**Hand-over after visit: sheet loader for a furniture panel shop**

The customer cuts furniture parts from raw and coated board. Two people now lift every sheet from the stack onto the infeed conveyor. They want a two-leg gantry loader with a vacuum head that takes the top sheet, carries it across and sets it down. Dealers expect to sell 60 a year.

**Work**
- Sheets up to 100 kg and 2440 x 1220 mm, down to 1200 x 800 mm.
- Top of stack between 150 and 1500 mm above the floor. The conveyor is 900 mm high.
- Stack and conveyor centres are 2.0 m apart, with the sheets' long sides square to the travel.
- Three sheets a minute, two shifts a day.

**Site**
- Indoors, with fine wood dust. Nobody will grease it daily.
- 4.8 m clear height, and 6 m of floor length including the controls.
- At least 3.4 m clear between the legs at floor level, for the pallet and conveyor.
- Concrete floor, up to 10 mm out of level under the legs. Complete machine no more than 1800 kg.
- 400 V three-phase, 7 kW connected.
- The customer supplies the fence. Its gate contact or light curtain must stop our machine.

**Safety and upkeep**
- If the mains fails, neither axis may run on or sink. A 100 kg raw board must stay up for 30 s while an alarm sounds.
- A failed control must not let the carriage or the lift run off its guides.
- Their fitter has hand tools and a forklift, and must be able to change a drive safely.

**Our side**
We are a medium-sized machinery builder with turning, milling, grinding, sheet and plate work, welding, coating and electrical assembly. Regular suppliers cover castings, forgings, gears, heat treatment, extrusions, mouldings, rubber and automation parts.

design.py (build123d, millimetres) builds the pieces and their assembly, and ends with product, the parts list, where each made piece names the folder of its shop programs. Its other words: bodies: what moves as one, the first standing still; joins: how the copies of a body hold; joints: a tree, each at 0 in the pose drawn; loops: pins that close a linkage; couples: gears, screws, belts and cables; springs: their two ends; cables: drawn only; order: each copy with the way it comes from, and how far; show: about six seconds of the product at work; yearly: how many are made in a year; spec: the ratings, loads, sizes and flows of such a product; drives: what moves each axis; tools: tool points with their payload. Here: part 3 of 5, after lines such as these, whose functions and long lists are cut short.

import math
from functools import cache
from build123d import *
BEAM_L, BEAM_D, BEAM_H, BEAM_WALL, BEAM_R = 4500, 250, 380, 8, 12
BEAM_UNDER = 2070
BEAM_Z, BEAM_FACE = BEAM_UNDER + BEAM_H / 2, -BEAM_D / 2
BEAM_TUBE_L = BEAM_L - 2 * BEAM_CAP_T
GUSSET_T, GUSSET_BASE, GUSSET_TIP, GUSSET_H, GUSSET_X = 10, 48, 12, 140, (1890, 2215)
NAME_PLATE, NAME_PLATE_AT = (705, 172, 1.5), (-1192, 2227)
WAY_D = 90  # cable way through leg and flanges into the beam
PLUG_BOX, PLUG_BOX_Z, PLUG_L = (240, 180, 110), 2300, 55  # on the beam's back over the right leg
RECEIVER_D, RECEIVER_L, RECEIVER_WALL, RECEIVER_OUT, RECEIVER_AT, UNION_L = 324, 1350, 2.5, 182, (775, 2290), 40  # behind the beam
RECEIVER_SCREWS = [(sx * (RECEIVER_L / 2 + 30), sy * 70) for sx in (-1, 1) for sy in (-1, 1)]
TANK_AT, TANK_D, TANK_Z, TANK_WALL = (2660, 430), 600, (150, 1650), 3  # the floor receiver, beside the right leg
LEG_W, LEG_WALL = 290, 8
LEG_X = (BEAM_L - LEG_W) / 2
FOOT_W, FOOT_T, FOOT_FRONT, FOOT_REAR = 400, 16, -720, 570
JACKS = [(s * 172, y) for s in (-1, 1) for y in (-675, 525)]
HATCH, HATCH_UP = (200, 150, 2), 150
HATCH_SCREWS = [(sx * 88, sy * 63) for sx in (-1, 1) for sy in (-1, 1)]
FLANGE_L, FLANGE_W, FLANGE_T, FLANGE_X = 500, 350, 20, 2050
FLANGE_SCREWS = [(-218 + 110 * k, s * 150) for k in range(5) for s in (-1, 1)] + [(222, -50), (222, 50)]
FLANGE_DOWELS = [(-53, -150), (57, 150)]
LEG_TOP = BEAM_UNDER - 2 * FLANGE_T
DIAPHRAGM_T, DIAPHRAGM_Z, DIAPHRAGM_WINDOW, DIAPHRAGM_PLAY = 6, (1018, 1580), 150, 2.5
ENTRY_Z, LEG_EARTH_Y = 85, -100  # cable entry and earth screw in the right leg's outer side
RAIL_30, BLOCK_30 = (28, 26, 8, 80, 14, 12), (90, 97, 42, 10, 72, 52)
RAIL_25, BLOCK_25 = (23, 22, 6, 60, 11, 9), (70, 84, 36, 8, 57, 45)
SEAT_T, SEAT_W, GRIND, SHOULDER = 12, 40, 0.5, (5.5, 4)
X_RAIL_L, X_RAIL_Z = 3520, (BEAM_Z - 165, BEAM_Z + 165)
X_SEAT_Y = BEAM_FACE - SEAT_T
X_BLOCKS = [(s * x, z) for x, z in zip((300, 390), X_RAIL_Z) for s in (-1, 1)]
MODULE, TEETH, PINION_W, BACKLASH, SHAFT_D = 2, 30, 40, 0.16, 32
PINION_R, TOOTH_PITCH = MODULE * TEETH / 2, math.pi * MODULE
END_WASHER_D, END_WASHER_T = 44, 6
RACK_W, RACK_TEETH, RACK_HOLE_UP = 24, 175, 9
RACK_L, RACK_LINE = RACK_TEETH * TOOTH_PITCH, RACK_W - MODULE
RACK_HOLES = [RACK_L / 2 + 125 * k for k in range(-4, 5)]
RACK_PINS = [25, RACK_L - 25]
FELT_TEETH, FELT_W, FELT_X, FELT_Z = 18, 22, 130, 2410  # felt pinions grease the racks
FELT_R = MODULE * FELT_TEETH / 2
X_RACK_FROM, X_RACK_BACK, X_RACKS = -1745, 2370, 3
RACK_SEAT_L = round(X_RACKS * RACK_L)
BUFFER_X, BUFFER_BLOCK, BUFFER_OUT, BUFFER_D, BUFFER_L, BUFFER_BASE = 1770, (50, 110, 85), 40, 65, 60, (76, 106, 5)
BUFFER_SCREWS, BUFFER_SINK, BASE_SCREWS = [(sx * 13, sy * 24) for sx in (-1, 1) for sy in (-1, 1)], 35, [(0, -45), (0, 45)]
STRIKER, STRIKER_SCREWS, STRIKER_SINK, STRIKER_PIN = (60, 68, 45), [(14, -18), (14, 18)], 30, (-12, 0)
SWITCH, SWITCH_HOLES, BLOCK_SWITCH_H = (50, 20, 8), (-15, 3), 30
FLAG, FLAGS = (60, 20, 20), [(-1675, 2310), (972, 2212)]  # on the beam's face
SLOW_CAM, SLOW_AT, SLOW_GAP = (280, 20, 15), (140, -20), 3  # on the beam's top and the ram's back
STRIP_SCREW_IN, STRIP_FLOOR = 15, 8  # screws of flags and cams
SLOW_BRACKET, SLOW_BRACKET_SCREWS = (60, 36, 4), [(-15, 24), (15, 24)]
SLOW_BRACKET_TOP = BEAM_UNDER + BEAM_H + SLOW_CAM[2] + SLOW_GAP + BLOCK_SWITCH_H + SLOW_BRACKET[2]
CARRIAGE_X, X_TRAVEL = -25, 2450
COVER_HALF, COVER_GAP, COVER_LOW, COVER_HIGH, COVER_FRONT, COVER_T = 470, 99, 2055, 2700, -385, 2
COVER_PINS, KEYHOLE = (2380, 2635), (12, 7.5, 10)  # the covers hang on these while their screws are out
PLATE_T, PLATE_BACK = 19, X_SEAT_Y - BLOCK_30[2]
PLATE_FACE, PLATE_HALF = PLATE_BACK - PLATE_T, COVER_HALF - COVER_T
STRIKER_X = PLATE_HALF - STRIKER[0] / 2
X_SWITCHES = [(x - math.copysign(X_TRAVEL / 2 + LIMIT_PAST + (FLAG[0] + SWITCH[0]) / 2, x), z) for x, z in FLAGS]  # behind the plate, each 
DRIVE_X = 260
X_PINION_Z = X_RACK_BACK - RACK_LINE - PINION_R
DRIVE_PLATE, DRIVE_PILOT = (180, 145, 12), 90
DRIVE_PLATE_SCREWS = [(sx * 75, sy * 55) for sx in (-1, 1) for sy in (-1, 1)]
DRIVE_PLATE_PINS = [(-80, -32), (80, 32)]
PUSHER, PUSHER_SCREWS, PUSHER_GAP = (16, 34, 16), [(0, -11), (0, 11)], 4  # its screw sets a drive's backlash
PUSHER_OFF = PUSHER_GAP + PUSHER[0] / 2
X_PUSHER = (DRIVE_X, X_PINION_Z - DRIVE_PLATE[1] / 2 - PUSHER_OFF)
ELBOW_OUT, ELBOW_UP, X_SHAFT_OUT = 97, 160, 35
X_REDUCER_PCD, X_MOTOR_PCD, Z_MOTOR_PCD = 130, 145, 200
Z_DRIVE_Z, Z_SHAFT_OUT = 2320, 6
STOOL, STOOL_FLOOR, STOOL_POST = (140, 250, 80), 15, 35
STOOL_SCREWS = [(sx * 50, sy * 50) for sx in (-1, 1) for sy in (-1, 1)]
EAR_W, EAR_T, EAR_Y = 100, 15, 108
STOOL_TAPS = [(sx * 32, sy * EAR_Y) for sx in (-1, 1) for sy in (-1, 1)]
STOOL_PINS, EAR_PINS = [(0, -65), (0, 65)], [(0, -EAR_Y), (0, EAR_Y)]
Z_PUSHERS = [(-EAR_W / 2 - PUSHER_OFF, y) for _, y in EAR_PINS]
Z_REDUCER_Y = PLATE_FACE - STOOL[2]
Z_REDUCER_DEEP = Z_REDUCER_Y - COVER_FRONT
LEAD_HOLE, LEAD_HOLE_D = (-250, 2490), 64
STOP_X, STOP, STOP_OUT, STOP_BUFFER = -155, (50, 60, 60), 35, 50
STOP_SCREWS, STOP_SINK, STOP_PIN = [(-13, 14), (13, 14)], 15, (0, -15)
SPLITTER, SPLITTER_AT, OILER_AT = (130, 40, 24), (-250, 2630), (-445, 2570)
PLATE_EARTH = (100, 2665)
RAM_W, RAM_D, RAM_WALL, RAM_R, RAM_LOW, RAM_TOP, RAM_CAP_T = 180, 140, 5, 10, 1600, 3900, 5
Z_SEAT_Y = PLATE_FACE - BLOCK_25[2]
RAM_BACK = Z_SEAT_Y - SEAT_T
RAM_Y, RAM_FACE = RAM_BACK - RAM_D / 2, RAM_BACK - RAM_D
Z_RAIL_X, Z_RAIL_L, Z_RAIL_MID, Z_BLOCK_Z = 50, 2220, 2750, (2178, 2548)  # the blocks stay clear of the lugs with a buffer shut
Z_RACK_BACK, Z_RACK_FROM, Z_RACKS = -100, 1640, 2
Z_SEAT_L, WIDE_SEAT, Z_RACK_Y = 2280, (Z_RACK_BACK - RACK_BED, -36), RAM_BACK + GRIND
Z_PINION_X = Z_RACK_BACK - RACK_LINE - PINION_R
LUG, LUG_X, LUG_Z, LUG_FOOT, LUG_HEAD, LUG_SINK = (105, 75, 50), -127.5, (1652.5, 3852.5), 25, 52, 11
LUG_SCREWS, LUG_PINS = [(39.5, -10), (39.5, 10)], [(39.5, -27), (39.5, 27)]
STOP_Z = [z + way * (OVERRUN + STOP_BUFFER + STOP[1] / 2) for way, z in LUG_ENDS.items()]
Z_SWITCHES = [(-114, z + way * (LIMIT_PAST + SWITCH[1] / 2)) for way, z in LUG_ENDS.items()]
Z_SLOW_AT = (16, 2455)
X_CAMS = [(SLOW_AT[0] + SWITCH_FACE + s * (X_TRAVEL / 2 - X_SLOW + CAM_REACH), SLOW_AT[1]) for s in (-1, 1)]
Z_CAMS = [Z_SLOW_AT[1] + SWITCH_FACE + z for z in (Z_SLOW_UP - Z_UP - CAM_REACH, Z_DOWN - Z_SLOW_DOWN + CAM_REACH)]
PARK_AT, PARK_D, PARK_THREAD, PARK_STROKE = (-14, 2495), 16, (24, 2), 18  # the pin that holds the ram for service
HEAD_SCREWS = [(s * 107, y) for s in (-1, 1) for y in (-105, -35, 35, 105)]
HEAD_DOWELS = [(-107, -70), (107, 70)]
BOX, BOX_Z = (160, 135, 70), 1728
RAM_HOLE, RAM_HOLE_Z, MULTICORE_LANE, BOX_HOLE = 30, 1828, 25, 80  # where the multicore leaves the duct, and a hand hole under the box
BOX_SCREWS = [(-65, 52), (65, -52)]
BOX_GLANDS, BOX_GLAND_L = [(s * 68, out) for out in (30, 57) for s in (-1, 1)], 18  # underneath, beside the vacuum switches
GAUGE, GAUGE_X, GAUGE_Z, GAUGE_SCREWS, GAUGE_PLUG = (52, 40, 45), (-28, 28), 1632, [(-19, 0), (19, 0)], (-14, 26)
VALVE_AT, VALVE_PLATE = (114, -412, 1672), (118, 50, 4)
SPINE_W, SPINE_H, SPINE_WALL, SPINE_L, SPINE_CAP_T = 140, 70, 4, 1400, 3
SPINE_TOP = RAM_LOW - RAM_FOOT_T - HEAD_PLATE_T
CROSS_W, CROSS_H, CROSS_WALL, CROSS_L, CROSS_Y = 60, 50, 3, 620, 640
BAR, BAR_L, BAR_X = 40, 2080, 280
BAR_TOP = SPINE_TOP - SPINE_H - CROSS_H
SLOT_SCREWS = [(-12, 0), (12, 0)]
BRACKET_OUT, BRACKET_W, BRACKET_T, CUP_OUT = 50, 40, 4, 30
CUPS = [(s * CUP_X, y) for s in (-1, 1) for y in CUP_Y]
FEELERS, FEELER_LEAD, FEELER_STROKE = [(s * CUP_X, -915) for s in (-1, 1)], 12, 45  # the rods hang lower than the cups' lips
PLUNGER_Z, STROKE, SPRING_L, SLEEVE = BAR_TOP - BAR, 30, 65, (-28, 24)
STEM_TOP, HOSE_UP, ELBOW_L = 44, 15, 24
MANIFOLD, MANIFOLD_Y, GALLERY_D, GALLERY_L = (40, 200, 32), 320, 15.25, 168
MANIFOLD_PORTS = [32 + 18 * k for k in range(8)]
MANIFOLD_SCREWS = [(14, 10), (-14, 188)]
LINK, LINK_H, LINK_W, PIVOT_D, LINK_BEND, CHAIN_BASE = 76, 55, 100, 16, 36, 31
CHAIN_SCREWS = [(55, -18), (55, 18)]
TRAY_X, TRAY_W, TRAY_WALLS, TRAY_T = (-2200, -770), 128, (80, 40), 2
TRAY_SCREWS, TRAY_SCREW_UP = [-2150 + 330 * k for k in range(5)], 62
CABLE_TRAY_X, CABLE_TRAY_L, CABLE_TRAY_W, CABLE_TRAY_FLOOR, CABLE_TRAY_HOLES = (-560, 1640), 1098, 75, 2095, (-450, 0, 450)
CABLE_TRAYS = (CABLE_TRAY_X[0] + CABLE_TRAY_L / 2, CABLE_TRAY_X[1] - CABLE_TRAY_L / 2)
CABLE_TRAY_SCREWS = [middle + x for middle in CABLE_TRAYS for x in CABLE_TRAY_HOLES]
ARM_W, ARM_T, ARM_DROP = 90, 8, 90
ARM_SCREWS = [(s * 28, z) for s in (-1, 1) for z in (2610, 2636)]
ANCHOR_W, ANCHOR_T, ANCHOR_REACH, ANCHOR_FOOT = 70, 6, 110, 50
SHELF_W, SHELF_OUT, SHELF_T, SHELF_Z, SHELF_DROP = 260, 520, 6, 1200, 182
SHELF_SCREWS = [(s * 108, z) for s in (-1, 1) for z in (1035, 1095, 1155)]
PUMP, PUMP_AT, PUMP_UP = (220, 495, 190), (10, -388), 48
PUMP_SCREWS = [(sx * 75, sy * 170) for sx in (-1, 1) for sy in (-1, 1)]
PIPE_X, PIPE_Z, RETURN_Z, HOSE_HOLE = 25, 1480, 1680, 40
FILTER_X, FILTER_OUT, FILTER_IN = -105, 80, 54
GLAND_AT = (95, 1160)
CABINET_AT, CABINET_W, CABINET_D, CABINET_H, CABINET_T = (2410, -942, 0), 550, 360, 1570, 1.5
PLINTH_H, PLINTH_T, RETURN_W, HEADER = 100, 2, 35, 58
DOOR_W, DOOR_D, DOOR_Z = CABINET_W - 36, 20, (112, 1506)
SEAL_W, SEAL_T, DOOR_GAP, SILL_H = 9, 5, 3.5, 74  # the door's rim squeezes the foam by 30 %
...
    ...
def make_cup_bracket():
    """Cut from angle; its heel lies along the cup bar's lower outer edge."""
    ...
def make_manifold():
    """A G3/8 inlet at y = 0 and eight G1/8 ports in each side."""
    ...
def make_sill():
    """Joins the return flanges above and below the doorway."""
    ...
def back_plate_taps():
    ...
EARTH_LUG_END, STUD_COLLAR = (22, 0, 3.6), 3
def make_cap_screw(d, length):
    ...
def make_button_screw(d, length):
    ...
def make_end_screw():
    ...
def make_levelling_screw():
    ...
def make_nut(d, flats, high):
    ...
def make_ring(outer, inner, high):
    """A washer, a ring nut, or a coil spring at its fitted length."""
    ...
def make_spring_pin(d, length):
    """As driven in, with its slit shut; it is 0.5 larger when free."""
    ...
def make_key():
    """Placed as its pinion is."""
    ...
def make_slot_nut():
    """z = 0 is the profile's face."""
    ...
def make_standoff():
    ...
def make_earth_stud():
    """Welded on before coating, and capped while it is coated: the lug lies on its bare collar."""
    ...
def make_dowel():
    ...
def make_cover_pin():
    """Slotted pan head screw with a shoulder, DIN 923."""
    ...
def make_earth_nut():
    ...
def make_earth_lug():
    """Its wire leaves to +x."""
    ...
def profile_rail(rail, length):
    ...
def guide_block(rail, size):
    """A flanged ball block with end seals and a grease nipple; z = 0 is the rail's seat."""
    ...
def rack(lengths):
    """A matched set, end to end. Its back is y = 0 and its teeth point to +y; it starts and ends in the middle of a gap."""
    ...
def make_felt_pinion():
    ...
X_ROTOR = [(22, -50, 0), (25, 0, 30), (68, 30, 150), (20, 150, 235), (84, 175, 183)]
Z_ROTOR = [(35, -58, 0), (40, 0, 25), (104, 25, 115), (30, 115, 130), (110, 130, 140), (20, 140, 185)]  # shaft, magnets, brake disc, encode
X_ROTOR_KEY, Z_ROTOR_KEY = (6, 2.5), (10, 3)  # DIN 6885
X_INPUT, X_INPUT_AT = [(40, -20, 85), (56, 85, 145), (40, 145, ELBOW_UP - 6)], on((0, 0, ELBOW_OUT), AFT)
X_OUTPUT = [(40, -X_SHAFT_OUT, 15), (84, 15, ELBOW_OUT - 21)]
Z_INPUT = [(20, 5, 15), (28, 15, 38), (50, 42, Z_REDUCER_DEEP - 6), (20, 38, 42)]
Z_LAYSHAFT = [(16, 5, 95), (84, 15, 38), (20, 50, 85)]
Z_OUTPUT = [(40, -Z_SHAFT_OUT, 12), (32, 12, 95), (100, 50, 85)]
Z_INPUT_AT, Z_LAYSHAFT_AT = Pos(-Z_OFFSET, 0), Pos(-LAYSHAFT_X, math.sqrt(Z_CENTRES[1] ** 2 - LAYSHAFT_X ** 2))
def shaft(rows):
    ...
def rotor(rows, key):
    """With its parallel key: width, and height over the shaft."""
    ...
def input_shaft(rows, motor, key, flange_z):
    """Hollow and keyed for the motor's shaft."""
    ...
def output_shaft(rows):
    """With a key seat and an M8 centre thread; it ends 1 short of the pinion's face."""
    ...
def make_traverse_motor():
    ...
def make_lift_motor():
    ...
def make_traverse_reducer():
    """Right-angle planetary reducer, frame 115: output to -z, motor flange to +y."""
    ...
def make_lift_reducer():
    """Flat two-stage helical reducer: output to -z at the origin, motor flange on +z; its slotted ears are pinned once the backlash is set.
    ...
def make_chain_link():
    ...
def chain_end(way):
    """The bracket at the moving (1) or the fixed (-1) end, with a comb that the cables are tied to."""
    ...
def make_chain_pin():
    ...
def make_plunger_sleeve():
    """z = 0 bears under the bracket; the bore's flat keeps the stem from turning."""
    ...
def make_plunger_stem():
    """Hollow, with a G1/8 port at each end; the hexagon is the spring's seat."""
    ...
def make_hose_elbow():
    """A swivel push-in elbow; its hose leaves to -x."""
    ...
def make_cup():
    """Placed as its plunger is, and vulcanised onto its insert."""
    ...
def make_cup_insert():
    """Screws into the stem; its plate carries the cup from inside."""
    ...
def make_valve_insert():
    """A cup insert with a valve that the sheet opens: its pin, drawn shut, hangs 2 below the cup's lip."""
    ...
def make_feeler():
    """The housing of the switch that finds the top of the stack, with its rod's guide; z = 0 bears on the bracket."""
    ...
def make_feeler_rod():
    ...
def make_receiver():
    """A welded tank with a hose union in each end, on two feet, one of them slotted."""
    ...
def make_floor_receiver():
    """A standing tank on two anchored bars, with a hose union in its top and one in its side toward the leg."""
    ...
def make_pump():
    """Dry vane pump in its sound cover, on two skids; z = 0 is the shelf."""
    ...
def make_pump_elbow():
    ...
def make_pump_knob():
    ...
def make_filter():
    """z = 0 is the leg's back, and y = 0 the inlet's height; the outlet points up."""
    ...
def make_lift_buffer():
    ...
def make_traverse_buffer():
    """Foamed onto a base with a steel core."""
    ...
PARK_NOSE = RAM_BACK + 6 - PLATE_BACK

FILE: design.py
def make_parking_sleeve():
    """Screwed through the carriage plate, whose back is z = 0; it guides the pin up to the ram."""
    with BuildPart() as part:
        steps([(21, PARK_NOSE, -PLATE_T), (PARK_THREAD[0], -PLATE_T, 0)])
        hexagon(27, 0, 12)
        steps([(PARK_D + 0.1, PARK_NOSE, 12), (PARK_D + 2.1, 4 - PARK_STROKE, 8)], mode=Mode.SUBTRACT)
    return part.part


def make_parking_pin():
    """Drawn back in its rest position."""
    with BuildPart() as part:
        steps([(PARK_D, PARK_NOSE, 13 + PARK_STROKE), (PARK_D + 2, 4, 8), (36, 13 + PARK_STROKE, 33 + PARK_STROKE)])
        ends = part.edges().filter_by(GeomType.CIRCLE).sort_by(Axis.Z)
        chamfer([ends[0], ends[-1]], 2)
    return part.part


@cache
def screwed_box(w, h, high, points, screw, under):
    """A small housing on z = 0 whose screws' heads lie in wells, that far above its underside."""
    with BuildPart() as part:
        slab(w, h, 0, high, min(w, h) / 14)
        holes(Pos(0, 0, high), points, CLEAR[screw], high)
        holes(Pos(0, 0, high), points, CAP_HEAD[screw][0] + 2, high - under)
    return part.part


def make_junction_box():
    """Its back is recessed round the knock-out."""
    with BuildPart() as part:
        add(screwed_box(*BOX, tuple(BOX_SCREWS), 5, 8))
        steps([(BOX_HOLE + 10, 0, 3)], mode=Mode.SUBTRACT)
        for x, out in BOX_GLANDS:
            hexagon(15, 0, BOX_GLAND_L, front(x, -BOX[1] / 2, out))
    return part.part


def make_vacuum_switch():
    """Its hose port and its M8 plug face the front."""
    with BuildPart() as part:
        add(screwed_box(*GAUGE, tuple(GAUGE_SCREWS), 4, 10))
        steps([(10, GAUGE[2], GAUGE[2] + GAUGE_PLUG[1])], Pos(0, GAUGE_PLUG[0]))
    return part.part


def make_plug_box():
    """The leg's cables hang from its clamp bar and plug in from behind."""
    with BuildPart() as part:
        add(screwed_box(*PLUG_BOX, tuple(HATCH_SCREWS), 5, 8))
        steps([(WAY_D + 10, 0, 3)], mode=Mode.SUBTRACT)
        for key, at in SOCKETS.items():
            steps([(LANES[key][2] + 15, 0, 30), (LANES[key][2] + 9, 30, PLUG_L)], on((PLUG_BOX[0] / 2, *at), RIGHT))
    return part.part


def make_lubricator():
    """Grease cartridge on its distributor; z = 0 is the carriage plate's back."""
    with BuildPart() as part:
        block((-15, 18), (-55, 55), (0, 5))
        block((12, 50), (-55, 55), (3, 8))
        block((35, 60), (-85, 72), (5, 35))
        steps([(30, 55, 90), (46, 90, 185)], on((0, -45, 26), RIGHT))
        holes(Pos(0, 0, 5), OILER_SCREWS, CLEAR[6], 5)
    return part.part


@cache
def make_grommet(hole, wall, bore=None):
    with BuildPart() as part:
        steps([(hole, -wall, 0), (hole + 8, 0, 2), (hole + 2, -wall - 2, -wall)])
        steps([(bore or hole - 5, -wall - 2, 2)], mode=Mode.SUBTRACT)
    return part.part


def lead_clip(name):
    """A rubber-lined P-clip, screwed shut; its screw stands at the origin."""
    d = CLIPS[name][0]
    middle = d / 2 + CLIP_EAR
    eye = front(middle, 0, d / 2 + CLIP_WALL)
    with BuildPart() as part:
        block((-CLIP_W / 2, middle), (-CLIP_W / 2, CLIP_W / 2), (0, CLIP_T))
        steps([(d + 2 * CLIP_WALL, -CLIP_W / 2, CLIP_W / 2)], eye)
        steps([(d, -CLIP_W / 2, CLIP_W / 2)], eye, mode=Mode.SUBTRACT)
        holes(Pos(0, 0, CLIP_T), [(0, 0)], CLEAR[6], CLIP_T)
    return part.part


def make_cable_entry():
    """A slit rubber plate that grips each cable in a hole of its own."""
    with BuildPart() as part:
        steps([(WAY_D, -PLINTH_T, 0), (WAY_D + 8, 0, 10), (WAY_D + 2, -PLINTH_T - 2, -PLINTH_T)])
        for up, across, d in LANES.values():
            holes(Pos(up, -across, 10), [(0, 0)], d, 15)
    return part.part


def make_mains_gland():
    with BuildPart() as part:
        steps([(25, -10, 0), (26, 5, 12)])
        hexagon(30, 0, 5)
        hexagon(30, 12, 28)
        steps([(16, -10, 28)], mode=Mode.SUBTRACT)
    return part.part


def make_bar_cap():
    with BuildPart() as part:
        slab(BAR, BAR, 0, 4, 3)
        steps([(BAR_CORE_D + 0.4, -10, 0)])
    return part.part


# ---- Bought: in the cabinet ----

def make_door_seal():
    """Self-adhesive strip, drawn at its free height, under the door's rim."""
    with BuildPart() as part:
        with BuildSketch(Pos(0, sum(DOOR_Z) / 2)):
            Rectangle(DOOR_W + 5, DOOR_Z[1] - DOOR_Z[0] + 5)
            Rectangle(DOOR_W + 5 - 2 * SEAL_W, DOOR_Z[1] - DOOR_Z[0] + 5 - 2 * SEAL_W, mode=Mode.SUBTRACT)
        extrude(amount=SEAL_T)
    return part.part


def make_din_rail():
    side = [(13.5, 0), (13.5, 6.5), (17.5, 6.5), (17.5, 7.5), (12.5, 7.5), (12.5, 1)]
    with BuildPart() as part:
        prism([*side, *[(-y, z) for y, z in reversed(side)]], -DIN_L / 2, DIN_L / 2, on((0, 0, 0), RIGHT))
        holes(Pos(0, 0, 1), [(x, 0) for x in DIN_SCREW_X], CLEAR[4], 1)
    return part.part


def din_unit(name):
    """Its foot clips round a TS 35 rail; terminals lie on the shoulders."""
    _, _, w, h, deep = DIN_UNITS[name]
    with BuildPart() as part:
        block((-w / 2, w / 2), (-h / 2, h / 2), (3, 0.7 * deep))
        block((-w / 2, w / 2), (-h / 3.5, h / 3.5), (0.7 * deep, deep))
        block((-w, w), (-17.5, 17.5), (6.5, 7.5), Mode.SUBTRACT)
        block((-w, w), (-16.5, 16.5), (0, 6.5), Mode.SUBTRACT)
    return part.part


def plate_unit(name):
    _, _, w, h, deep = PLATE_UNITS[name]
    with BuildPart() as part:
        block((-w / 2, w / 2), (-h / 2 - 18, h / 2 + 18), (0, 3))
        block((-w / 2, w / 2), (-h / 2, h / 2), (3, deep))
        with GridLocations(w / 5, 0, 4, 1):
            Box(w / 12, h, deep / 4, align=ON_BASE, mode=Mode.SUBTRACT)
        block((-w / 2, w / 2), (-h / 2, h / 2), (0, 3))
        holes(Pos(0, 0, 3), [(0, s * (h / 2 + 9)) for s in (-1, 1)], CLEAR[5], 3)
    return part.part


def make_resistor():
    """A sealed resistor in a slotted guard, which stands 20 off the wall on two feet."""
    w, h, deep = RESISTOR
    with BuildPart() as part:
        block((-w / 2, w / 2), (-h / 2, h / 2), (20, deep))
        for _, y in RESISTOR_SCREWS[:2]:
            block((-w / 2 - 26, w / 2 + 26), (y - 15, y + 15), (0, 3))
            block((-w / 2, w / 2), (y - 15, y - 12), (3, 20))
        with Locations((0, 0, deep)):
            with GridLocations(0, 30, 1, 15):
                Box(w - 40, 8, 12, mode=Mode.SUBTRACT)
        holes(Pos(0, 0, 3), RESISTOR_SCREWS, CLEAR[6] + 0.4, 3)
    return part.part


def make_trunking():
    with BuildPart() as part:
        block((-DIN_L / 2, DIN_L / 2), (-20, 20), (0, 60))
        block((-DIN_L / 2, DIN_L / 2), (-18, 18), (2, 60), Mode.SUBTRACT)
        with Locations((0, 0, 15)):
            with GridLocations(40, 0, 11, 1):
                Box(10, 40, 45, align=ON_BASE, mode=Mode.SUBTRACT)
        holes(Pos(0, 0, 2), [(x, 0) for x in DIN_SCREW_X], CLEAR[4], 2)
    return part.part


@cache
def panel_unit(face, cut, proud, deep, sheet):
    """A unit in a rectangular cut-out, with spring clips behind the sheet."""
    with BuildPart() as part:
        slab(*face, 0, proud, 4)
        slab(cut[0] - 0.4, cut[1] - 0.4, -deep, 0, 2)
        clip = [(cut[0] / 2 + 0.8, -sheet), (cut[0] / 2 - 1, -sheet - 6)]
        prism([*clip, *[(-x, z) for x, z in reversed(clip)]], -10, 10, front(0, 0, 0))
    return part.part


def make_screen():
    with BuildPart() as part:
        slab(154, 86, 6, 7, 1)
    return part.part


@cache
def make_button(head, proud):
    """A 22 mm panel unit."""
    with BuildPart() as part:
        steps([(head, proud - 12, proud)])
        fillet(part.edges().sort_by(Axis.Z)[-1], head / 7)
        steps([(29, 0, 4), (22, -16, proud - 11), (20, -48, -16)])
    return part.part


def make_door_lock():
    with BuildPart() as part:
        add(panel_unit((32, 125), LOCK_CUT, 3, DOOR_D - 2, CABINET_T))
        steps([(12.1, -DOOR_D, 3)], Pos(0, LOCK_PIVOT), mode=Mode.SUBTRACT)
    return part.part


def make_lock_handle():
    """Its spindle ends in a square for the cam."""
    with BuildPart() as part:
        slab(20, 108, 3.1, 9, 4, Pos(0, -LOCK_PIVOT))
        steps([(12, CAM_AT, 3.1), (18, CAM_AT, 1.9 - DOOR_D)])
        block((-4, 4), (-4, 4), (CAM_AT - CAM_T + 0.3, CAM_AT))
        holes(on((0, 0, CAM_AT - CAM_T + 0.3), DOWN), [(0, 0)], 5, 12)
    return part.part


def make_lock_cam():
    with BuildPart() as part:
        slab(CAM_L + 10, 20, CAM_AT - CAM_T, CAM_AT, 6, Pos(5 - CAM_L / 2, 0))
        chamfer(part.faces().sort_by(Axis.Z)[-1].edges(), 2)  # draws the door onto its seal
        block((-4, 4), (-4, 4), (CAM_AT - CAM_T, CAM_AT), Mode.SUBTRACT)
    return part.part


def make_hinge_pin():
    """The half of a weld-on hinge that is on the cabinet."""
    with BuildPart() as part:
        steps([(KNUCKLE_D, -LEAF_L, 0), (6, 0, LEAF_L - 10)])
        block((-5, 3), (0, -HINGE_AT[1]), (-LEAF_L, 0))
    return part.part


def make_hinge_socket():
    with BuildPart() as part:
        steps([(KNUCKLE_D, 0.1, LEAF_L)])
        block((DOOR_W / 2 - HINGE_AT[0], 0), (-3, 3), (0.1, LEAF_L))
        steps([(6.1, 0, LEAF_L - 10)], mode=Mode.SUBTRACT)
    return part.part


# ---- Places of all copies ----

def spread(places, points, z=0.0):
    return [place * Pos(*p, z) for place in places for p in points]


def behind(places):
    return [place * Rot(180, 0, 0) for place in places]


def raised(places, z):
    return spread(places, [(0, 0)], z)


SIDES = (-1, 1)
LEGS = [Pos(s * LEG_X, 0, 0) for s in SIDES]
PLATE = CAR * front(0, PLATE_BACK, BEAM_Z)
X_DRIVE = CAR * front(DRIVE_X, PLATE_FACE - DRIVE_PLATE[2], X_PINION_Z)
Z_DRIVE = CAR * front(Z_PINION_X, Z_REDUCER_Y, Z_DRIVE_Z)
X_MOTOR, Z_MOTOR = X_DRIVE * X_INPUT_AT * Pos(0, 0, ELBOW_UP), Z_DRIVE * Z_INPUT_AT * Pos(0, 0, Z_REDUCER_DEEP)
# Each pinion stands with a tooth in a gap of its rack.
X_OUT = X_DRIVE * Rot(0, 0, 90 - math.degrees((X_RACK_FROM - CARRIAGE_X - DRIVE_X) % TOOTH_PITCH / PINION_R))
Z_OUT = Z_DRIVE * Rot(0, 0, math.degrees((Z_RACK_FROM - Z_DRIVE_Z) % TOOTH_PITCH / PINION_R))
PUMP_PLACE = LEGS[1] * Pos(*PUMP_AT, SHELF_Z)
PARK_PLACE = CAR * on((PARK_AT[0], PLATE_BACK, PARK_AT[1]), AFT)
BACK_FACE = CABINET * front(0, BACK_PLATE_Y - BACK_PLATE[2], 0)
PANEL_FACE = CABINET * front(PANEL_AT[0], -DOOR_D - PANEL[2], PANEL_AT[1])

AT = {}
AT["Foot plate"] = LEGS
AT["Levelling screw"], AT["Lock nut"] = spread(LEGS, JACKS, 50), spread(LEGS, JACKS, FOOT_T)
AT["Leg diaphragm"] = [leg * Pos(0, 0, z) for leg in LEGS for z in DIAPHRAGM_Z]
AT["Beam diaphragm"] = [on((s * GUSSET_X[0], 0, BEAM_Z - DIAPHRAGM_PLAY), (s, 0, 0), (0, s, 0)) for s in SIDES]
AT["Hatch"] = [leg * HATCH_PLACE for leg in LEGS]
AT["Hatch screw"] = spread(AT["Hatch"], HATCH_SCREWS, HATCH[2])
AT["Leg flange"] = [on((s * FLANGE_X, 0, LEG_TOP), UP, (s, 0, 0)) for s in SIDES]
AT["Beam flange"] = raised(AT["Leg flange"], FLANGE_T)
AT["Flange screw"], AT["Flange dowel"] = spread(AT["Beam flange"], FLANGE_SCREWS, FLANGE_T), spread(AT["Leg flange"], FLANGE_DOWELS)
AT["Beam cap"] = [on((s * BEAM_TUBE_L / 2, 0, BEAM_Z), (s, 0, 0)) for s in SIDES]
AT["Gusset"] = [on((s * x, BEAM_FACE, BEAM_UNDER), LEFT, FORE) for s in SIDES for x in GUSSET_X]
AT["Rear gusset"] = [on((s * x, -BEAM_FACE, BEAM_UNDER), RIGHT, AFT) for s in SIDES for x in GUSSET_X]
AT["Rail seat"] = AT["Traverse rail"] = [front(0, X_SEAT_Y, z) for z in X_RAIL_Z]

AT["Rack seat"], AT["Wide ram seat"] = [front(X_RACK_FROM + RACK_SEAT_L / 2, X_SEAT_Y, X_RACK_BACK - RACK_HOLE_UP)], [CAR * on((0, Z_SEAT_Y, Z_RAIL_MID), AFT, UP)]
AT["Rail shoulder"] = spread(AT["Rail seat"], [(0, RAIL_SEAT_LANDS[0][1])], GRIND)
AT["Ram shoulder"] = spread(AT["Wide ram seat"], [(0, WIDE_SEAT_LANDS[0][1])], GRIND) + behind(spread(AT["Wide ram seat"], [(0, Z_RACK_BACK)], -SEAT_T))
AT["Traverse rail screw"] = spread(AT["Traverse rail"], rail_holes(RAIL_30, X_RAIL_L), RAIL_30[1] - RAIL_30[5])
AT["Traverse rack"] = [on((X_RACK_FROM + X_RACKS * RACK_L, X_SEAT_Y - RACK_W, X_RACK_BACK), FORE, LEFT)]
AT["Lift rack"] = [CAR * on((Z_RACK_BACK, Z_RACK_Y - RACK_W, Z_RACK_FROM), FORE, UP)]
AT["Rack screw"], AT["Rack pin"] = [[at for name, lengths in (("Traverse rack", X_RACKS), ("Lift rack", Z_RACKS)) for at in spread(AT[name], [(x, RACK_HOLE_UP) for x in rack_holes(lengths, row)], z)]
                                    for row, z in ((RACK_HOLES, -7), (RACK_PINS, -RACK_W - 10))]
AT["Buffer block"] = [on((s * (BUFFER_X + BUFFER_BLOCK[0] / 2), BEAM_FACE, BEAM_Z), FORE, (s, 0, 0)) for s in SIDES]
AT["Buffer block screw"] = spread(AT["Buffer block"], BUFFER_SCREWS, BUFFER_BLOCK[2] - BUFFER_SINK)
AT["Traverse buffer"] = [at * BUFFER_SEAT for at in AT["Buffer block"]]
AT["Buffer screw"] = spread(AT["Traverse buffer"], BASE_SCREWS, BUFFER_BASE[2])
AT["Switch flag"] = [front(x, BEAM_FACE, z) for x, z in FLAGS]
AT["Slow cam"] = [Pos(x, y, BEAM_UNDER + BEAM_H) for x, y in X_CAMS] + [CAR * on((Z_SLOW_AT[0], RAM_BACK, z), AFT, UP) for z in Z_CAMS]
AT["Flag screw"] = spread(AT["Switch flag"], strip_screws(FLAG), STRIP_FLOOR) + spread(AT["Slow cam"], strip_screws(SLOW_CAM), STRIP_FLOOR)
AT["Beam grommet"] = [PLUG_PLACE, on((LEG_X, 0, BEAM_UNDER), DOWN)]
AT["Plug box screw"] = spread([PLUG_PLACE], HATCH_SCREWS, 8)
AT["Cable tray"] = [Pos(x, -BEAM_FACE, CABLE_TRAY_FLOOR) for x in CABLE_TRAYS]
AT["Tray screw"] = [on((x, TRAY_T - BEAM_FACE, floor + TRAY_SCREW_UP), AFT) for floor, screws in ((TRAY_FLOOR, TRAY_SCREWS), (CABLE_TRAY_FLOOR, CABLE_TRAY_SCREWS)) for x in screws]
AT["Vacuum receiver"] = [on((RECEIVER_AT[0], -BEAM_FACE, RECEIVER_AT[1]), AFT, LEFT)]
AT["Receiver washer"] = spread(AT["Vacuum receiver"], RECEIVER_SCREWS, 6)
AT["Receiver screw with thread lock"] = raised(AT["Receiver washer"], 1.6)
AT["Floor receiver"] = [Pos(*TANK_AT, 0)]

AT["Shelf screw with thread lock"] = [LEGS[1] * front(x, BEAM_FACE - SHELF_T, z) for x, z in SHELF_SCREWS]
AT["Pump screw with thread lock"] = behind(spread([PUMP_PLACE], PUMP_SCREWS, -SHELF_T))
AT["Filter screw with thread lock"] = [LEGS[1] * on((x, 4 - BEAM_FACE, z), AFT) for x, z in FILTER_SCREWS]
AT["Hose grommet"] = [LEGS[1] * p for p in (front(PIPE_X, BEAM_FACE, PIPE_Z), on((FILTER_X, -BEAM_FACE, RETURN_Z), AFT))]

AT["Traverse block"] = [CAR * on((x, X_SEAT_Y, z), FORE, (-x, 0, 0)) for x, z in X_BLOCKS]
AT["Traverse block screw"] = spread(AT["Traverse block"], pattern(*BLOCK_30[4:]), BLOCK_30[2] + PLATE_T)
AT["Lift block"] = [CAR * on((s * Z_RAIL_X, Z_SEAT_Y, z), AFT, nipple) for s in SIDES for z, nipple in zip(Z_BLOCK_Z, (UP, DOWN))]
AT["Lift block screw"] = spread(AT["Lift block"], pattern(*BLOCK_25[4:]), BLOCK_25[2] + PLATE_T)
AT["Cover screw"] = raised([PLATE * p for s in SIDES for p in cover_screw_places(s)], COVER_T)
AT["Cover pin"] = [PLATE * p for s in SIDES for p in side_places(s, COVER_PINS)]
AT["Datum dowel"] = [CAR * on((x, PLATE_BACK - 12, z), AFT) for x, z in X_DATUMS] + [CAR * front(x, PLATE_FACE + 12, z) for x, z in Z_DATUMS]
AT["Pinion"] = AT["Key"] = [X_OUT * Pos(0, 0, -X_SHAFT_OUT - PINION_W), Z_OUT * Pos(0, 0, -Z_SHAFT_OUT - PINION_W)]
AT["End washer"] = AT["End screw"] = raised(behind(AT["Pinion"]), END_WASHER_T)
AT["Traverse reducer screw"] = behind(spread([X_DRIVE], square_of(X_REDUCER_PCD), -DRIVE_PLATE[2]))
AT["Traverse motor screw"], AT["Lift motor screw"] = spread([X_MOTOR], square_of(X_MOTOR_PCD), 12), spread([Z_MOTOR], square_of(Z_MOTOR_PCD), 18)
AT["Drive stool"] = [CAR * front(STOOL_X, PLATE_FACE, Z_DRIVE_Z)]
AT["Stool screw"] = spread(AT["Drive stool"], STOOL_SCREWS, STOOL_FLOOR)
AT["Slot washer"] = spread([X_DRIVE], DRIVE_PLATE_SCREWS) + spread(AT["Drive stool"], STOOL_TAPS, STOOL[2] + EAR_T)
AT["Backlash screw"], AT["Ear screw"] = raised(AT["Slot washer"][:4], 2), raised(AT["Slot washer"][4:], 2)
AT["Drive pin"] = spread(AT["Drive stool"], STOOL_PINS, -12) + spread([X_DRIVE], DRIVE_PLATE_PINS, -24) + spread(AT["Drive stool"], EAR_PINS, STOOL[2] - 12)
AT["Jack block"] = [CAR * on((X_PUSHER[0], PLATE_FACE, X_PUSHER[1]), FORE, UP)] + spread(AT["Drive stool"], Z_PUSHERS, STOOL[2])
AT["Jack block screw"] = spread(AT["Jack block"], PUSHER_SCREWS, PUSHER[2])
AT["Jack screw"] = [at * on((PUSHER_OFF - 25, 0, PUSHER[2] / 2), LEFT) for at in AT["Jack block"]]
AT["Lift stop"] = [CAR * on((STOP_X, PLATE_FACE, z), FORE, (s, 0, 0)) for s, z in zip(SIDES, STOP_Z)]
AT["Lift stop screw"] = spread(AT["Lift stop"], STOP_SCREWS, STOP[2] - STOP_SINK)
AT["Lift buffer"] = [stop * on((0, STOP[1] / 2, STOP_OUT), AFT) for stop in AT["Lift stop"]]
AT["Striker"] = [CAR * on((s * STRIKER_X, PLATE_BACK, BEAM_Z), AFT, (s, 0, 0)) for s in SIDES]
AT["Striker screw"] = spread(AT["Striker"], STRIKER_SCREWS, STRIKER[2] - STRIKER_SINK)
AT["Stop pin"] = spread(AT["Striker"], [STRIKER_PIN], -PLATE_T) + spread(AT["Lift stop"], [STOP_PIN], -PLATE_T) + raised(AT["Buffer block"], -BEAM_WALL - 2)
AT["Limit switch"] = [CAR * front(x, PLATE_FACE, z) for x, z in Z_SWITCHES]
AT["Switch bracket"] = [CAR * on((SLOW_AT[0], PLATE_BACK, SLOW_BRACKET_TOP), DOWN, LEFT)]
AT["Traverse limit switch"] = [CAR * on((x, PLATE_BACK, z), AFT, (s, 0, 0)) for s, (x, z) in zip(SIDES, X_SWITCHES)]
AT["Slow-down switch"] = [CAR * on((*SLOW_AT, SLOW_BRACKET_TOP - SLOW_BRACKET[2]), DOWN), CAR * on((Z_SLOW_AT[0], PLATE_FACE, Z_SLOW_AT[1]), FORE, UP)]
AT["Switch screw"] = spread(AT["Slow-down switch"] + AT["Traverse limit switch"] + AT["Limit switch"], SWITCH_SCREWS, 3.5)
AT["Switch bracket screw"] = [CAR * on((x, PLATE_BACK + SLOW_BRACKET[2], z), AFT) for x, z in SLOW_BRACKET_TAPS]
FELT_PLACES = [CAR * front(x, y - (RACK_W - FELT_W) / 2, z) for (x, z), y in zip(FELTS, (X_SEAT_Y, Z_RACK_Y))]
AT["Felt pinion"] = [FELT_PLACES[0] * Rot(0, 0, 90 - math.degrees((X_RACK_FROM - CARRIAGE_X - FELT_X) % TOOTH_PITCH / FELT_R)),
                     FELT_PLACES[1] * Rot(0, 0, math.degrees((Z_RACK_FROM - FELT_Z) % TOOTH_PITCH / FELT_R))]
AT["Bracket screw with thread lock"] = [CAR * on((ARM_X + x, PLATE_BACK + ARM_T, z), AFT) for x, z in ARM_SCREWS] + [CAR * front(x, PLATE_FACE - ANCHOR_T, z) for x, z in ANCHOR_SCREWS]
AT.update({name: [CAR * on((ARM_X + x, y, ARM_UNDER + ARM_T * (face == "top")), UP if face == "top" else DOWN, (0, side, 0))]
           for (name, (*_, side, face)), (x, y) in zip(CLIPS.items(), CLIP_SCREWS)})
AT["Clip screw with thread lock"] = raised([AT[name][0] for name in CLIPS], CLIP_T)
AT["Lubricator"] = [CAR * on((OILER_AT[0], PLATE_BACK, OILER_AT[1]), AFT, LEFT)]
AT["Lubricator screw"] = spread(AT["Lubricator"], OILER_SCREWS, 5)
AT["Sensor splitter"] = [CAR * on((SPLITTER_AT[0], PLATE_BACK, SPLITTER_AT[1]), AFT)]
AT["Splitter screw"] = spread(AT["Sensor splitter"], SPLITTER_SCREWS, 8)

AT["Lift rail"] = [CAR * on((s * Z_RAIL_X, Z_SEAT_Y, Z_RAIL_MID), AFT, UP) for s in SIDES]
AT["Lift rail screw"] = spread(AT["Lift rail"], rail_holes(RAIL_25, Z_RAIL_L), RAIL_25[1] - RAIL_25[5])
AT["Stop lug"] = [CAR * on((LUG_X, Z_SEAT_Y + GRIND, z), AFT) for z in LUG_Z]
AT["Lug screw"], AT["Lug pin"] = spread(AT["Stop lug"], LUG_SCREWS, LUG_FOOT - LUG_SINK), spread(AT["Stop lug"], LUG_PINS, -12)
AT["Junction box"] = [CAR * front(0, RAM_FACE, BOX_Z)]
AT["Box screw"] = spread(AT["Junction box"], BOX_SCREWS, 8)
AT["Vacuum switch"] = [CAR * front(x, RAM_FACE, GAUGE_Z) for x in GAUGE_X]
AT["Vacuum switch screw"] = spread(AT["Vacuum switch"], GAUGE_SCREWS, 10)
AT["Valve plate"] = [CAR * on((RAM_W / 2, *VALVE_AT[1:]), RIGHT)]
AT["Valve plate screw"], AT["Valve screw"] = spread(AT["Valve plate"], VALVE_PLATE_SCREWS, VALVE_PLATE[2]), behind(spread(AT["Valve plate"], VALVE_SCREWS))

AT["Head screw"], AT["Head dowel"] = behind(spread([HEAD], HEAD_SCREWS, SPINE_TOP)), spread([HEAD], HEAD_DOWELS, SPINE_TOP + 1)
AT["Spine cap"] = [HEAD * on((0, s * SPINE_L / 2, SPINE_TOP - SPINE_H / 2), (0, s, 0)) for s in SIDES]
AT["Cross tube"] = [HEAD * Pos(0, s * CROSS_Y, BAR_TOP + CROSS_H / 2) for s in SIDES]
AT["Cup bar"] = [HEAD * front(s * BAR_X, 0, BAR_TOP - BAR / 2) for s in SIDES]
AT["Bar cap"] = [HEAD * on((s * BAR_X, end * BAR_L / 2, BAR_TOP - BAR / 2), (0, end, 0)) for s in SIDES for end in SIDES]
AT["Cup bracket"] = [HEAD * on((x - math.copysign(CUP_OUT, x), y, PLUNGER_Z), UP, (x, 0, 0)) for x, y in CUPS + FEELERS]
AT["Slot nut"] = [p * on((0, 0, BAR / 2), RIGHT) for p in AT["Cup bracket"]] + [HEAD * on((s * BAR_X, end * CROSS_Y, BAR_TOP), UP, AFT) for s in SIDES for end in SIDES]
AT["Slot screw"] = spread(AT["Slot nut"][:-4], SLOT_SCREWS, BRACKET_T) + spread(AT["Slot nut"][-4:], SLOT_SCREWS, CROSS_WALL)
AT["Plunger sleeve"] = AT["Plunger stem"] = AT["Suction cup"] = spread(AT["Cup bracket"][:len(CUPS)], [(CUP_OUT, 0)])
AT["Cup insert"], AT["Valve insert"] = [[at for at, (_, y) in zip(AT["Suction cup"], CUPS) if (y > 0) == rear] for rear in (False, True)]
AT["Plunger spring"] = raised(AT["Plunger sleeve"], SLEEVE[0] - SPRING_L)
AT["Hose elbow"] = raised(AT["Plunger stem"], STEM_TOP)
AT["Stack feeler"] = AT["Feeler rod"] = spread(AT["Cup bracket"][len(CUPS):], [(CUP_OUT, 0)], BRACKET_T)
AT["Plunger nut"] = raised(AT["Plunger sleeve"], BRACKET_T) + behind(raised(AT["Stack feeler"], -BRACKET_T))
AT["Manifold"] = [HEAD * on((0, s * MANIFOLD_Y, SPINE_TOP), UP, (s, 0, 0)) for s in SIDES]
AT["Manifold screw"] = spread(AT["Manifold"], MANIFOLD_SCREWS, MANIFOLD[2])
AT["Hose fitting"] = [m * on((s * MANIFOLD[0] / 2, y, MANIFOLD[2] / 2), (s, 0, 0), UP) for m in AT["Manifold"] for s in SIDES for y in MANIFOLD_PORTS]
AT["Inlet fitting"] = [m * front(0, 0, MANIFOLD[2] / 2) for m in AT["Manifold"]]

AT["Chain link"] = X_CHAIN[:-1] + Z_CHAIN[:-1]
AT["Chain fixed end"], AT["Chain moving end"] = [X_CHAIN_START, Z_CHAIN_START], [X_CHAIN[-1], Z_CHAIN[-1]]
AT["Chain pin"] = [p * on((0, 0, s * LINK_W / 2), (0, 0, s)) for p in AT["Chain link"] + AT["Chain moving end"] for s in SIDES]
AT["Chain end screw"] = [p * on((way * x, 3 - CHAIN_BASE, z), AFT) for way, ends in ((-1, AT["Chain fixed end"]), (1, AT["Chain moving end"])) for p in ends for x, z in CHAIN_SCREWS]
AT["Chain end nut"] = behind(raised(AT["Chain end screw"][:2], -3 - TRAY_T))

AT["Sill"] = [CABINET * front(0, CABINET_T, z) for z in (PLINTH_H + PLINTH_T + SILL_H / 2, CABINET_H - CABINET_T - SILL_H / 2)]
AT["Earth stud"] = [CABINET * on((*FLOOR_EARTH, PLINTH_H + PLINTH_T), UP, AFT), CABINET * on((DOOR_EARTH[0], CABINET_T - DOOR_D, DOOR_EARTH[1]), AFT)]
AT["Earth lug"] = [*raised(AT["Earth stud"], STUD_COLLAR),
                   LEGS[1] * on((LEG_W / 2, LEG_EARTH_Y, ENTRY_Z), RIGHT, FORE), CAR * on((PLATE_EARTH[0], PLATE_BACK, PLATE_EARTH[1]), AFT, DOWN)]
AT["Earth nut"], AT["Earth screw"] = raised(AT["Earth lug"][:2], 1), raised(AT["Earth lug"][2:], 1)
AT["Mains gland"], AT["Gland nut"] = [CABINET * on((*MAINS_AT, PLINTH_H), DOWN)], [CABINET * Pos(*MAINS_AT, PLINTH_H + PLINTH_T)]
AT["Standoff"] = [CABINET * front(x, CABINET_D, z) for x, z in STANDOFFS]
AT["Mounting plate screw"] = spread([BACK_FACE], STANDOFFS)
AT["DIN rail"], AT["Trunking"] = spread([BACK_FACE], [(0, z) for z in DIN_Z]), spread([BACK_FACE], [(0, z) for z in TRUNKING_Z])
AT["DIN rail screw"] = spread(AT["DIN rail"], [(x, 0) for x in DIN_SCREW_X], 1) + spread(AT["Trunking"], [(x, 0) for x in DIN_SCREW_X], 2)
AT["Unit screw"] = spread([BACK_FACE], back_plate_taps()[5], 3)
AT.update({name: [BACK_FACE * Pos(x, DIN_Z[rail]) for x in row] for name, (rail, row, *_) in DIN_UNITS.items()})
AT.update({name: [BACK_FACE * Pos(x, z)] for name, (x, z, *_) in PLATE_UNITS.items()})
AT["Filter fan"], AT["Outlet filter"] = [[CABINET * on((-CABINET_W / 2, 110, z), LEFT)] for z in FAN_Z]
AT["Hinge pin"] = AT["Hinge socket"] = [CABINET * Pos(*HINGE_AT, z) for z in HINGE_Z]
AT["Door lock"] = [CABINET * front(LOCK_AT[0], -DOOR_D, LOCK_AT[1])]
AT["Lock handle"] = spread(AT["Door lock"], [(0, LOCK_PIVOT)])
AT["Cam screw"] = behind(raised(AT["Lock handle"], CAM_AT - CAM_T))
AT["Panel screw"] = spread([PANEL_FACE], PANEL_SCREWS)
AT["Panel nut"] = behind(spread([PANEL_FACE], PANEL_SCREWS, -PANEL[2] - CABINET_T))
AT["Start button"], AT["Halt button"], AT["Emergency stop button"] = [[p] for p in spread([PANEL_FACE], BUTTONS)]
AT["Isolator"] = [CABINET * on((CABINET_W / 2, *ISOLATOR_AT), RIGHT)]
AT["Horn"], AT["Guard socket"] = [[CABINET * on((-CABINET_W / 2, *at), LEFT)] for at in (HORN_AT, GUARD_AT)]
AT["Button ring nut"] = behind(spread([PANEL_FACE], BUTTONS, -PANEL[2] - CABINET_T) + raised(AT["Isolator"] + AT["Horn"] + AT["Guard socket"], -CABINET_T))
AT["Braking resistor"] = [CABINET * on((0, CABINET_D, RESISTOR_Z), AFT, LEFT)]
AT["Resistor screw"], AT["Resistor nut"] = spread(AT["Braking resistor"], RESISTOR_SCREWS, 3), behind(spread(AT["Braking resistor"], RESISTOR_SCREWS, -CABINET_T))
AT["Resistor grommet"] = [CABINET * on((RESISTOR_LEAD[0], CABINET_D, RESISTOR_LEAD[1]), AFT)]


if __name__ == "__main__":
    leg_diaphragm, beam_diaphragm, hatch, foot_plate = make_leg_diaphragm(), make_beam_diaphragm(), make_hatch(), make_foot_plate()
    leg_flange, beam_flange, beam_cap, front_gusset, rear_gusset = make_leg_flange(), make_beam_flange(), make_beam_cap(), make_gusset(), make_rear_gusset()
    levelling_screw, rail_seat, buffer_block = make_levelling_screw(), make_rail_seat(), make_buffer_block()
    x_rail, z_rail, x_block, z_block = profile_rail(RAIL_30, X_RAIL_L), profile_rail(RAIL_25, Z_RAIL_L), guide_block(RAIL_30, BLOCK_30), guide_block(RAIL_25, BLOCK_25)
    pinion, key, end_washer, end_screw = make_pinion(), make_key(), make_end_washer(), make_end_screw()
    lift_stop, flag, lug, spine_cap, cross_tube = make_lift_stop(), make_switch_flag(), make_stop_lug(), make_spine_cap(), make_cross_tube()
    cup_bar, bar_cap, cup_bracket, slot_nut, manifold = make_cup_bar(), make_bar_cap(), make_cup_bracket(), make_slot_nut(), make_manifold()
    sleeve, stem, elbow, cup, feeler, feeler_rod = make_plunger_sleeve(), make_plunger_stem(), make_hose_elbow(), make_cup(), make_feeler(), make_feeler_rod()
    sill, earth_stud, earth_lug, earth_nut = make_sill(), make_earth_stud(), make_earth_lug(), make_earth_nut()
    link, pin, fixed_end, moving_end = make_chain_link(), make_chain_pin(), chain_end(-1), chain_end(1)
    standoff, din_rail, trunking, hinge_pin, hinge_socket = make_standoff(), make_din_rail(), make_trunking(), make_hinge_pin(), make_hinge_socket()
    switch, block_switch = [screwed_box(*SWITCH[:2], high, tuple(SWITCH_SCREWS), 4, 3.5) for high in (SWITCH[2], BLOCK_SWITCH_H)]
    x_buffer, z_buffer, striker, slow_cam, jack_block = make_traverse_buffer(), make_lift_buffer(), make_striker(), make_slow_cam(), make_jack_block()
    dowel, cover_pin, felt_pinion, vacuum_switch, cup_insert, valve_insert = make_dowel(), make_cover_pin(), make_felt_pinion(), make_vacuum_switch(), make_cup_insert(), make_valve_insert()
    vent = panel_unit((150, 150), (FAN_CUT, FAN_CUT), 8, 20, CABINET_T)
    contactor, brake_relay = din_unit("Drive contactor"), din_unit("Brake relay")
    assembly = Compound(children=[
        LEGS[0] * make_left_outer_plate(),  # Left outer plate-1
        LEGS[0] * make_left_inner_plate(),  # Left inner plate-1
        LEGS[0] * make_left_front_plate(),  # Left front plate-1
        LEGS[0] * make_left_rear_plate(),  # Left rear plate-1
        LEGS[1] * make_right_outer_plate(),  # Right outer plate-1
        LEGS[1] * make_right_inner_plate(),  # Right inner plate-1

        LEGS[1] * make_right_front_plate(),  # Right front plate-1
        LEGS[1] * make_right_rear_plate(),  # Right rear plate-1
        *[at * leg_diaphragm for at in AT["Leg diaphragm"]],  # Leg diaphragm
        *[at * foot_plate for at in AT["Foot plate"]],  # Foot plate
        *[at * leg_flange for at in AT["Leg flange"]],  # Leg flange
        *[at * hatch for at in AT["Hatch"]],  # Hatch
        *[at * make_button_screw(5, 8) for at in AT["Hatch screw"]],  # Hatch screw
        *[at * levelling_screw for at in AT["Levelling screw"]],  # Levelling screw
        *[at * make_nut(16, 24, 14.8) for at in AT["Lock nut"]],  # Lock nut
        Pos(0, 0, BEAM_Z) * make_beam(),  # Beam-1
        *[at * beam_flange for at in AT["Beam flange"]],  # Beam flange
        *[at * beam_diaphragm for at in AT["Beam diaphragm"]],  # Beam diaphragm
        *[at * beam_cap for at in AT["Beam cap"]],  # Beam cap
        *[at * front_gusset for at in AT["Gusset"]],  # Gusset
        *[at * rear_gusset for at in AT["Rear gusset"]],  # Rear gusset
        *[at * rail_seat for at in AT["Rail seat"]],  # Rail seat
        AT["Rack seat"][0] * make_rack_seat(),  # Rack seat-1
        *[at * make_rail_shoulder() for at in AT["Rail shoulder"]],  # Rail shoulder
        AT["Rack seat"][0] * on((0, RACK_HOLE_UP, GRIND), UP, LEFT) * make_rack_shoulder(),  # Rack shoulder-1
        *[at * make_cap_screw(16, 40) for at in AT["Flange screw"]],  # Flange screw
        *[at * make_spring_pin(12, 40) for at in AT["Flange dowel"]],  # Flange dowel
        *[at * x_rail for at in AT["Traverse rail"]],  # Traverse rail
        *[at * make_cap_screw(8, 25) for at in AT["Traverse rail screw"]],  # Traverse rail screw
        AT["Traverse rack"][0] * rack(X_RACKS),  # Traverse rack-1
        AT["Lift rack"][0] * rack(Z_RACKS),  # Lift rack-1
        *[at * make_cap_screw(6, 25) for at in AT["Rack screw"]],  # Rack screw
        *[at * make_spring_pin(6, 32) for at in AT["Rack pin"]],  # Rack pin
        *[at * buffer_block for at in AT["Buffer block"]],  # Buffer block
        *[at * make_cap_screw(10, 60) for at in AT["Buffer block screw"]],  # Buffer block screw
        *[at * make_spring_pin(12, 40) for at in AT["Stop pin"]],  # Stop pin
        *[at * x_buffer for at in AT["Traverse buffer"]],  # Traverse buffer
        *[at * make_cap_screw(6, 12) for at in AT["Buffer screw"]],  # Buffer screw
        *[at * switch for at in AT["Limit switch"]],  # Limit switch
        *[at * block_switch for at in AT["Traverse limit switch"]],  # Traverse limit switch
        *[at * block_switch for at in AT["Slow-down switch"]],  # Slow-down switch
        *[at * make_cap_screw(4, 10) for at in AT["Switch screw"]],  # Switch screw
        *[at * flag for at in AT["Switch flag"]],  # Switch flag
        *[at * slow_cam for at in AT["Slow cam"]],  # Slow cam
        *[at * make_cap_screw(5, 16) for at in AT["Flag screw"]],  # Flag screw
        front(NAME_PLATE_AT[0], BEAM_FACE, NAME_PLATE_AT[1]) * make_name_plate(),  # Name plate-1
        Pos(0, -BEAM_FACE, TRAY_FLOOR) * make_chain_tray(),  # Chain tray-1
        *[at * make_cable_tray() for at in AT["Cable tray"]],  # Cable tray
        *[at * make_button_screw(6, 10) for at in AT["Tray screw"]],  # Tray screw
        *[at * make_grommet(WAY_D, BEAM_WALL) for at in AT["Beam grommet"]],  # Beam grommet
        PLUG_PLACE * make_plug_box(),  # Plug box-1
        *[at * make_cap_screw(5, 16) for at in AT["Plug box screw"]],  # Plug box screw
        AT["Vacuum receiver"][0] * make_receiver(),  # Vacuum receiver-1
        *[at * make_ring(16, 8.4, 1.6) for at in AT["Receiver washer"]],  # Receiver washer
        *[at * make_cap_screw(8, 16) for at in AT["Receiver screw with thread lock"]],  # Receiver screw with thread lock
        AT["Floor receiver"][0] * make_floor_receiver(),  # Floor receiver-1
        LEGS[1] * on((LEG_W / 2, 0, ENTRY_Z), RIGHT) * make_grommet(WAY_D, LEG_WALL),  # Entry grommet-1
        LEGS[1] * on((-LEG_W / 2, *GLAND_AT), LEFT) * make_grommet(20, LEG_WALL),  # Lead grommet-1
        *[at * make_grommet(HOSE_HOLE, LEG_WALL) for at in AT["Hose grommet"]],  # Hose grommet
        LEGS[1] * on((0, BEAM_FACE, SHELF_Z), DOWN) * make_pump_shelf(),  # Pump shelf-1
        LEGS[1] * on((0, BEAM_FACE - SHELF_T, SHELF_Z - SHELF_T), RIGHT, FORE) * make_shelf_gusset(),  # Shelf gusset-1
        *[at * make_cap_screw(8, 16) for at in AT["Shelf screw with thread lock"]],  # Shelf screw with thread lock
        PUMP_PLACE * make_pump(),  # Vacuum pump-1
        PUMP_PLACE * make_pump_elbow(),  # Pump inlet-1
        PUMP_PLACE * make_pump_knob(),  # Pump relief knob-1
        *[at * make_cap_screw(8, 20) for at in AT["Pump screw with thread lock"]],  # Pump screw with thread lock
        LEGS[1] * on((FILTER_X, -BEAM_FACE, PIPE_Z), AFT, LEFT) * make_filter(),  # Vacuum filter-1
        *[at * make_cap_screw(6, 12) for at in AT["Filter screw with thread lock"]],  # Filter screw with thread lock

        PLATE * make_carriage_plate(),  # Carriage plate-1
        *[at * dowel for at in AT["Datum dowel"]],  # Datum dowel
        *[at * x_block for at in AT["Traverse block"]],  # Traverse block
        *[at * make_cap_screw(10, 30) for at in AT["Traverse block screw"]],  # Traverse block screw
        *[at * z_block for at in AT["Lift block"]],  # Lift block
        *[at * make_cap_screw(8, 30) for at in AT["Lift block screw"]],  # Lift block screw
        CAR * on((0, COVER_FRONT, BEAM_Z), AFT, LEFT) * make_left_cover(),  # Left cover-1
        CAR * on((0, COVER_FRONT, BEAM_Z), AFT, LEFT) * make_right_cover(),  # Right cover-1
        *[at * make_button_screw(5, 10) for at in AT["Cover screw"]],  # Cover screw
        *[at * cover_pin for at in AT["Cover pin"]],  # Cover pin
        CAR * front(LEAD_HOLE[0], COVER_FRONT, LEAD_HOLE[1]) * make_grommet(LEAD_HOLE_D, COVER_T),  # Cover grommet-1
        X_DRIVE * Pos(0, 0, -DRIVE_PLATE[2]) * make_drive_plate(),  # Drive plate-1
        X_DRIVE * make_traverse_reducer(),  # Traverse reducer-1
        X_DRIVE * X_INPUT_AT * input_shaft(X_INPUT, X_ROTOR, X_ROTOR_KEY, ELBOW_UP),  # Traverse reducer input-1
        X_OUT * output_shaft(X_OUTPUT),  # Traverse reducer output-1
        *[at * make_cap_screw(8, 25) for at in AT["Traverse reducer screw"]],  # Traverse reducer screw
        X_MOTOR * make_traverse_motor(),  # Traverse motor-1
        X_MOTOR * rotor(X_ROTOR, X_ROTOR_KEY),  # Traverse rotor-1
        *[at * make_cap_screw(8, 25) for at in AT["Traverse motor screw"]],  # Traverse motor screw
        AT["Drive stool"][0] * make_drive_stool(),  # Drive stool-1
        *[at * make_cap_screw(10, 30) for at in AT["Stool screw"]],  # Stool screw
        Z_DRIVE * make_lift_reducer(),  # Lift reducer-1
        Z_DRIVE * Z_INPUT_AT * input_shaft(Z_INPUT, Z_ROTOR, Z_ROTOR_KEY, Z_REDUCER_DEEP),  # Lift reducer input-1
        Z_DRIVE * Z_LAYSHAFT_AT * shaft(Z_LAYSHAFT),  # Lift reducer layshaft-1
        Z_OUT * output_shaft(Z_OUTPUT),  # Lift reducer output-1
        Z_MOTOR * make_lift_motor(),  # Lift motor-1
        Z_MOTOR * rotor(Z_ROTOR, Z_ROTOR_KEY),  # Lift rotor-1
        *[at * make_cap_screw(12, 35) for at in AT["Lift motor screw"]],  # Lift motor screw
        *[at * make_ring(20, 10.5, 2) for at in AT["Slot washer"]],  # Slot washer
        *[at * make_cap_screw(10, 30) for at in AT["Backlash screw"]],  # Backlash screw
        *[at * make_cap_screw(10, 40) for at in AT["Ear screw"]],  # Ear screw
        *[at * make_spring_pin(10, 24) for at in AT["Drive pin"]],  # Drive pin
        *[at * jack_block for at in AT["Jack block"]],  # Jack block
        *[at * make_cap_screw(6, 25) for at in AT["Jack block screw"]],  # Jack block screw
        *[at * make_cap_screw(8, 25) for at in AT["Jack screw"]],  # Jack screw
        *[at * pinion for at in AT["Pinion"]],  # Pinion
        *[at * key for at in AT["Key"]],  # Key
        *[at * end_washer for at in AT["End washer"]],  # End washer
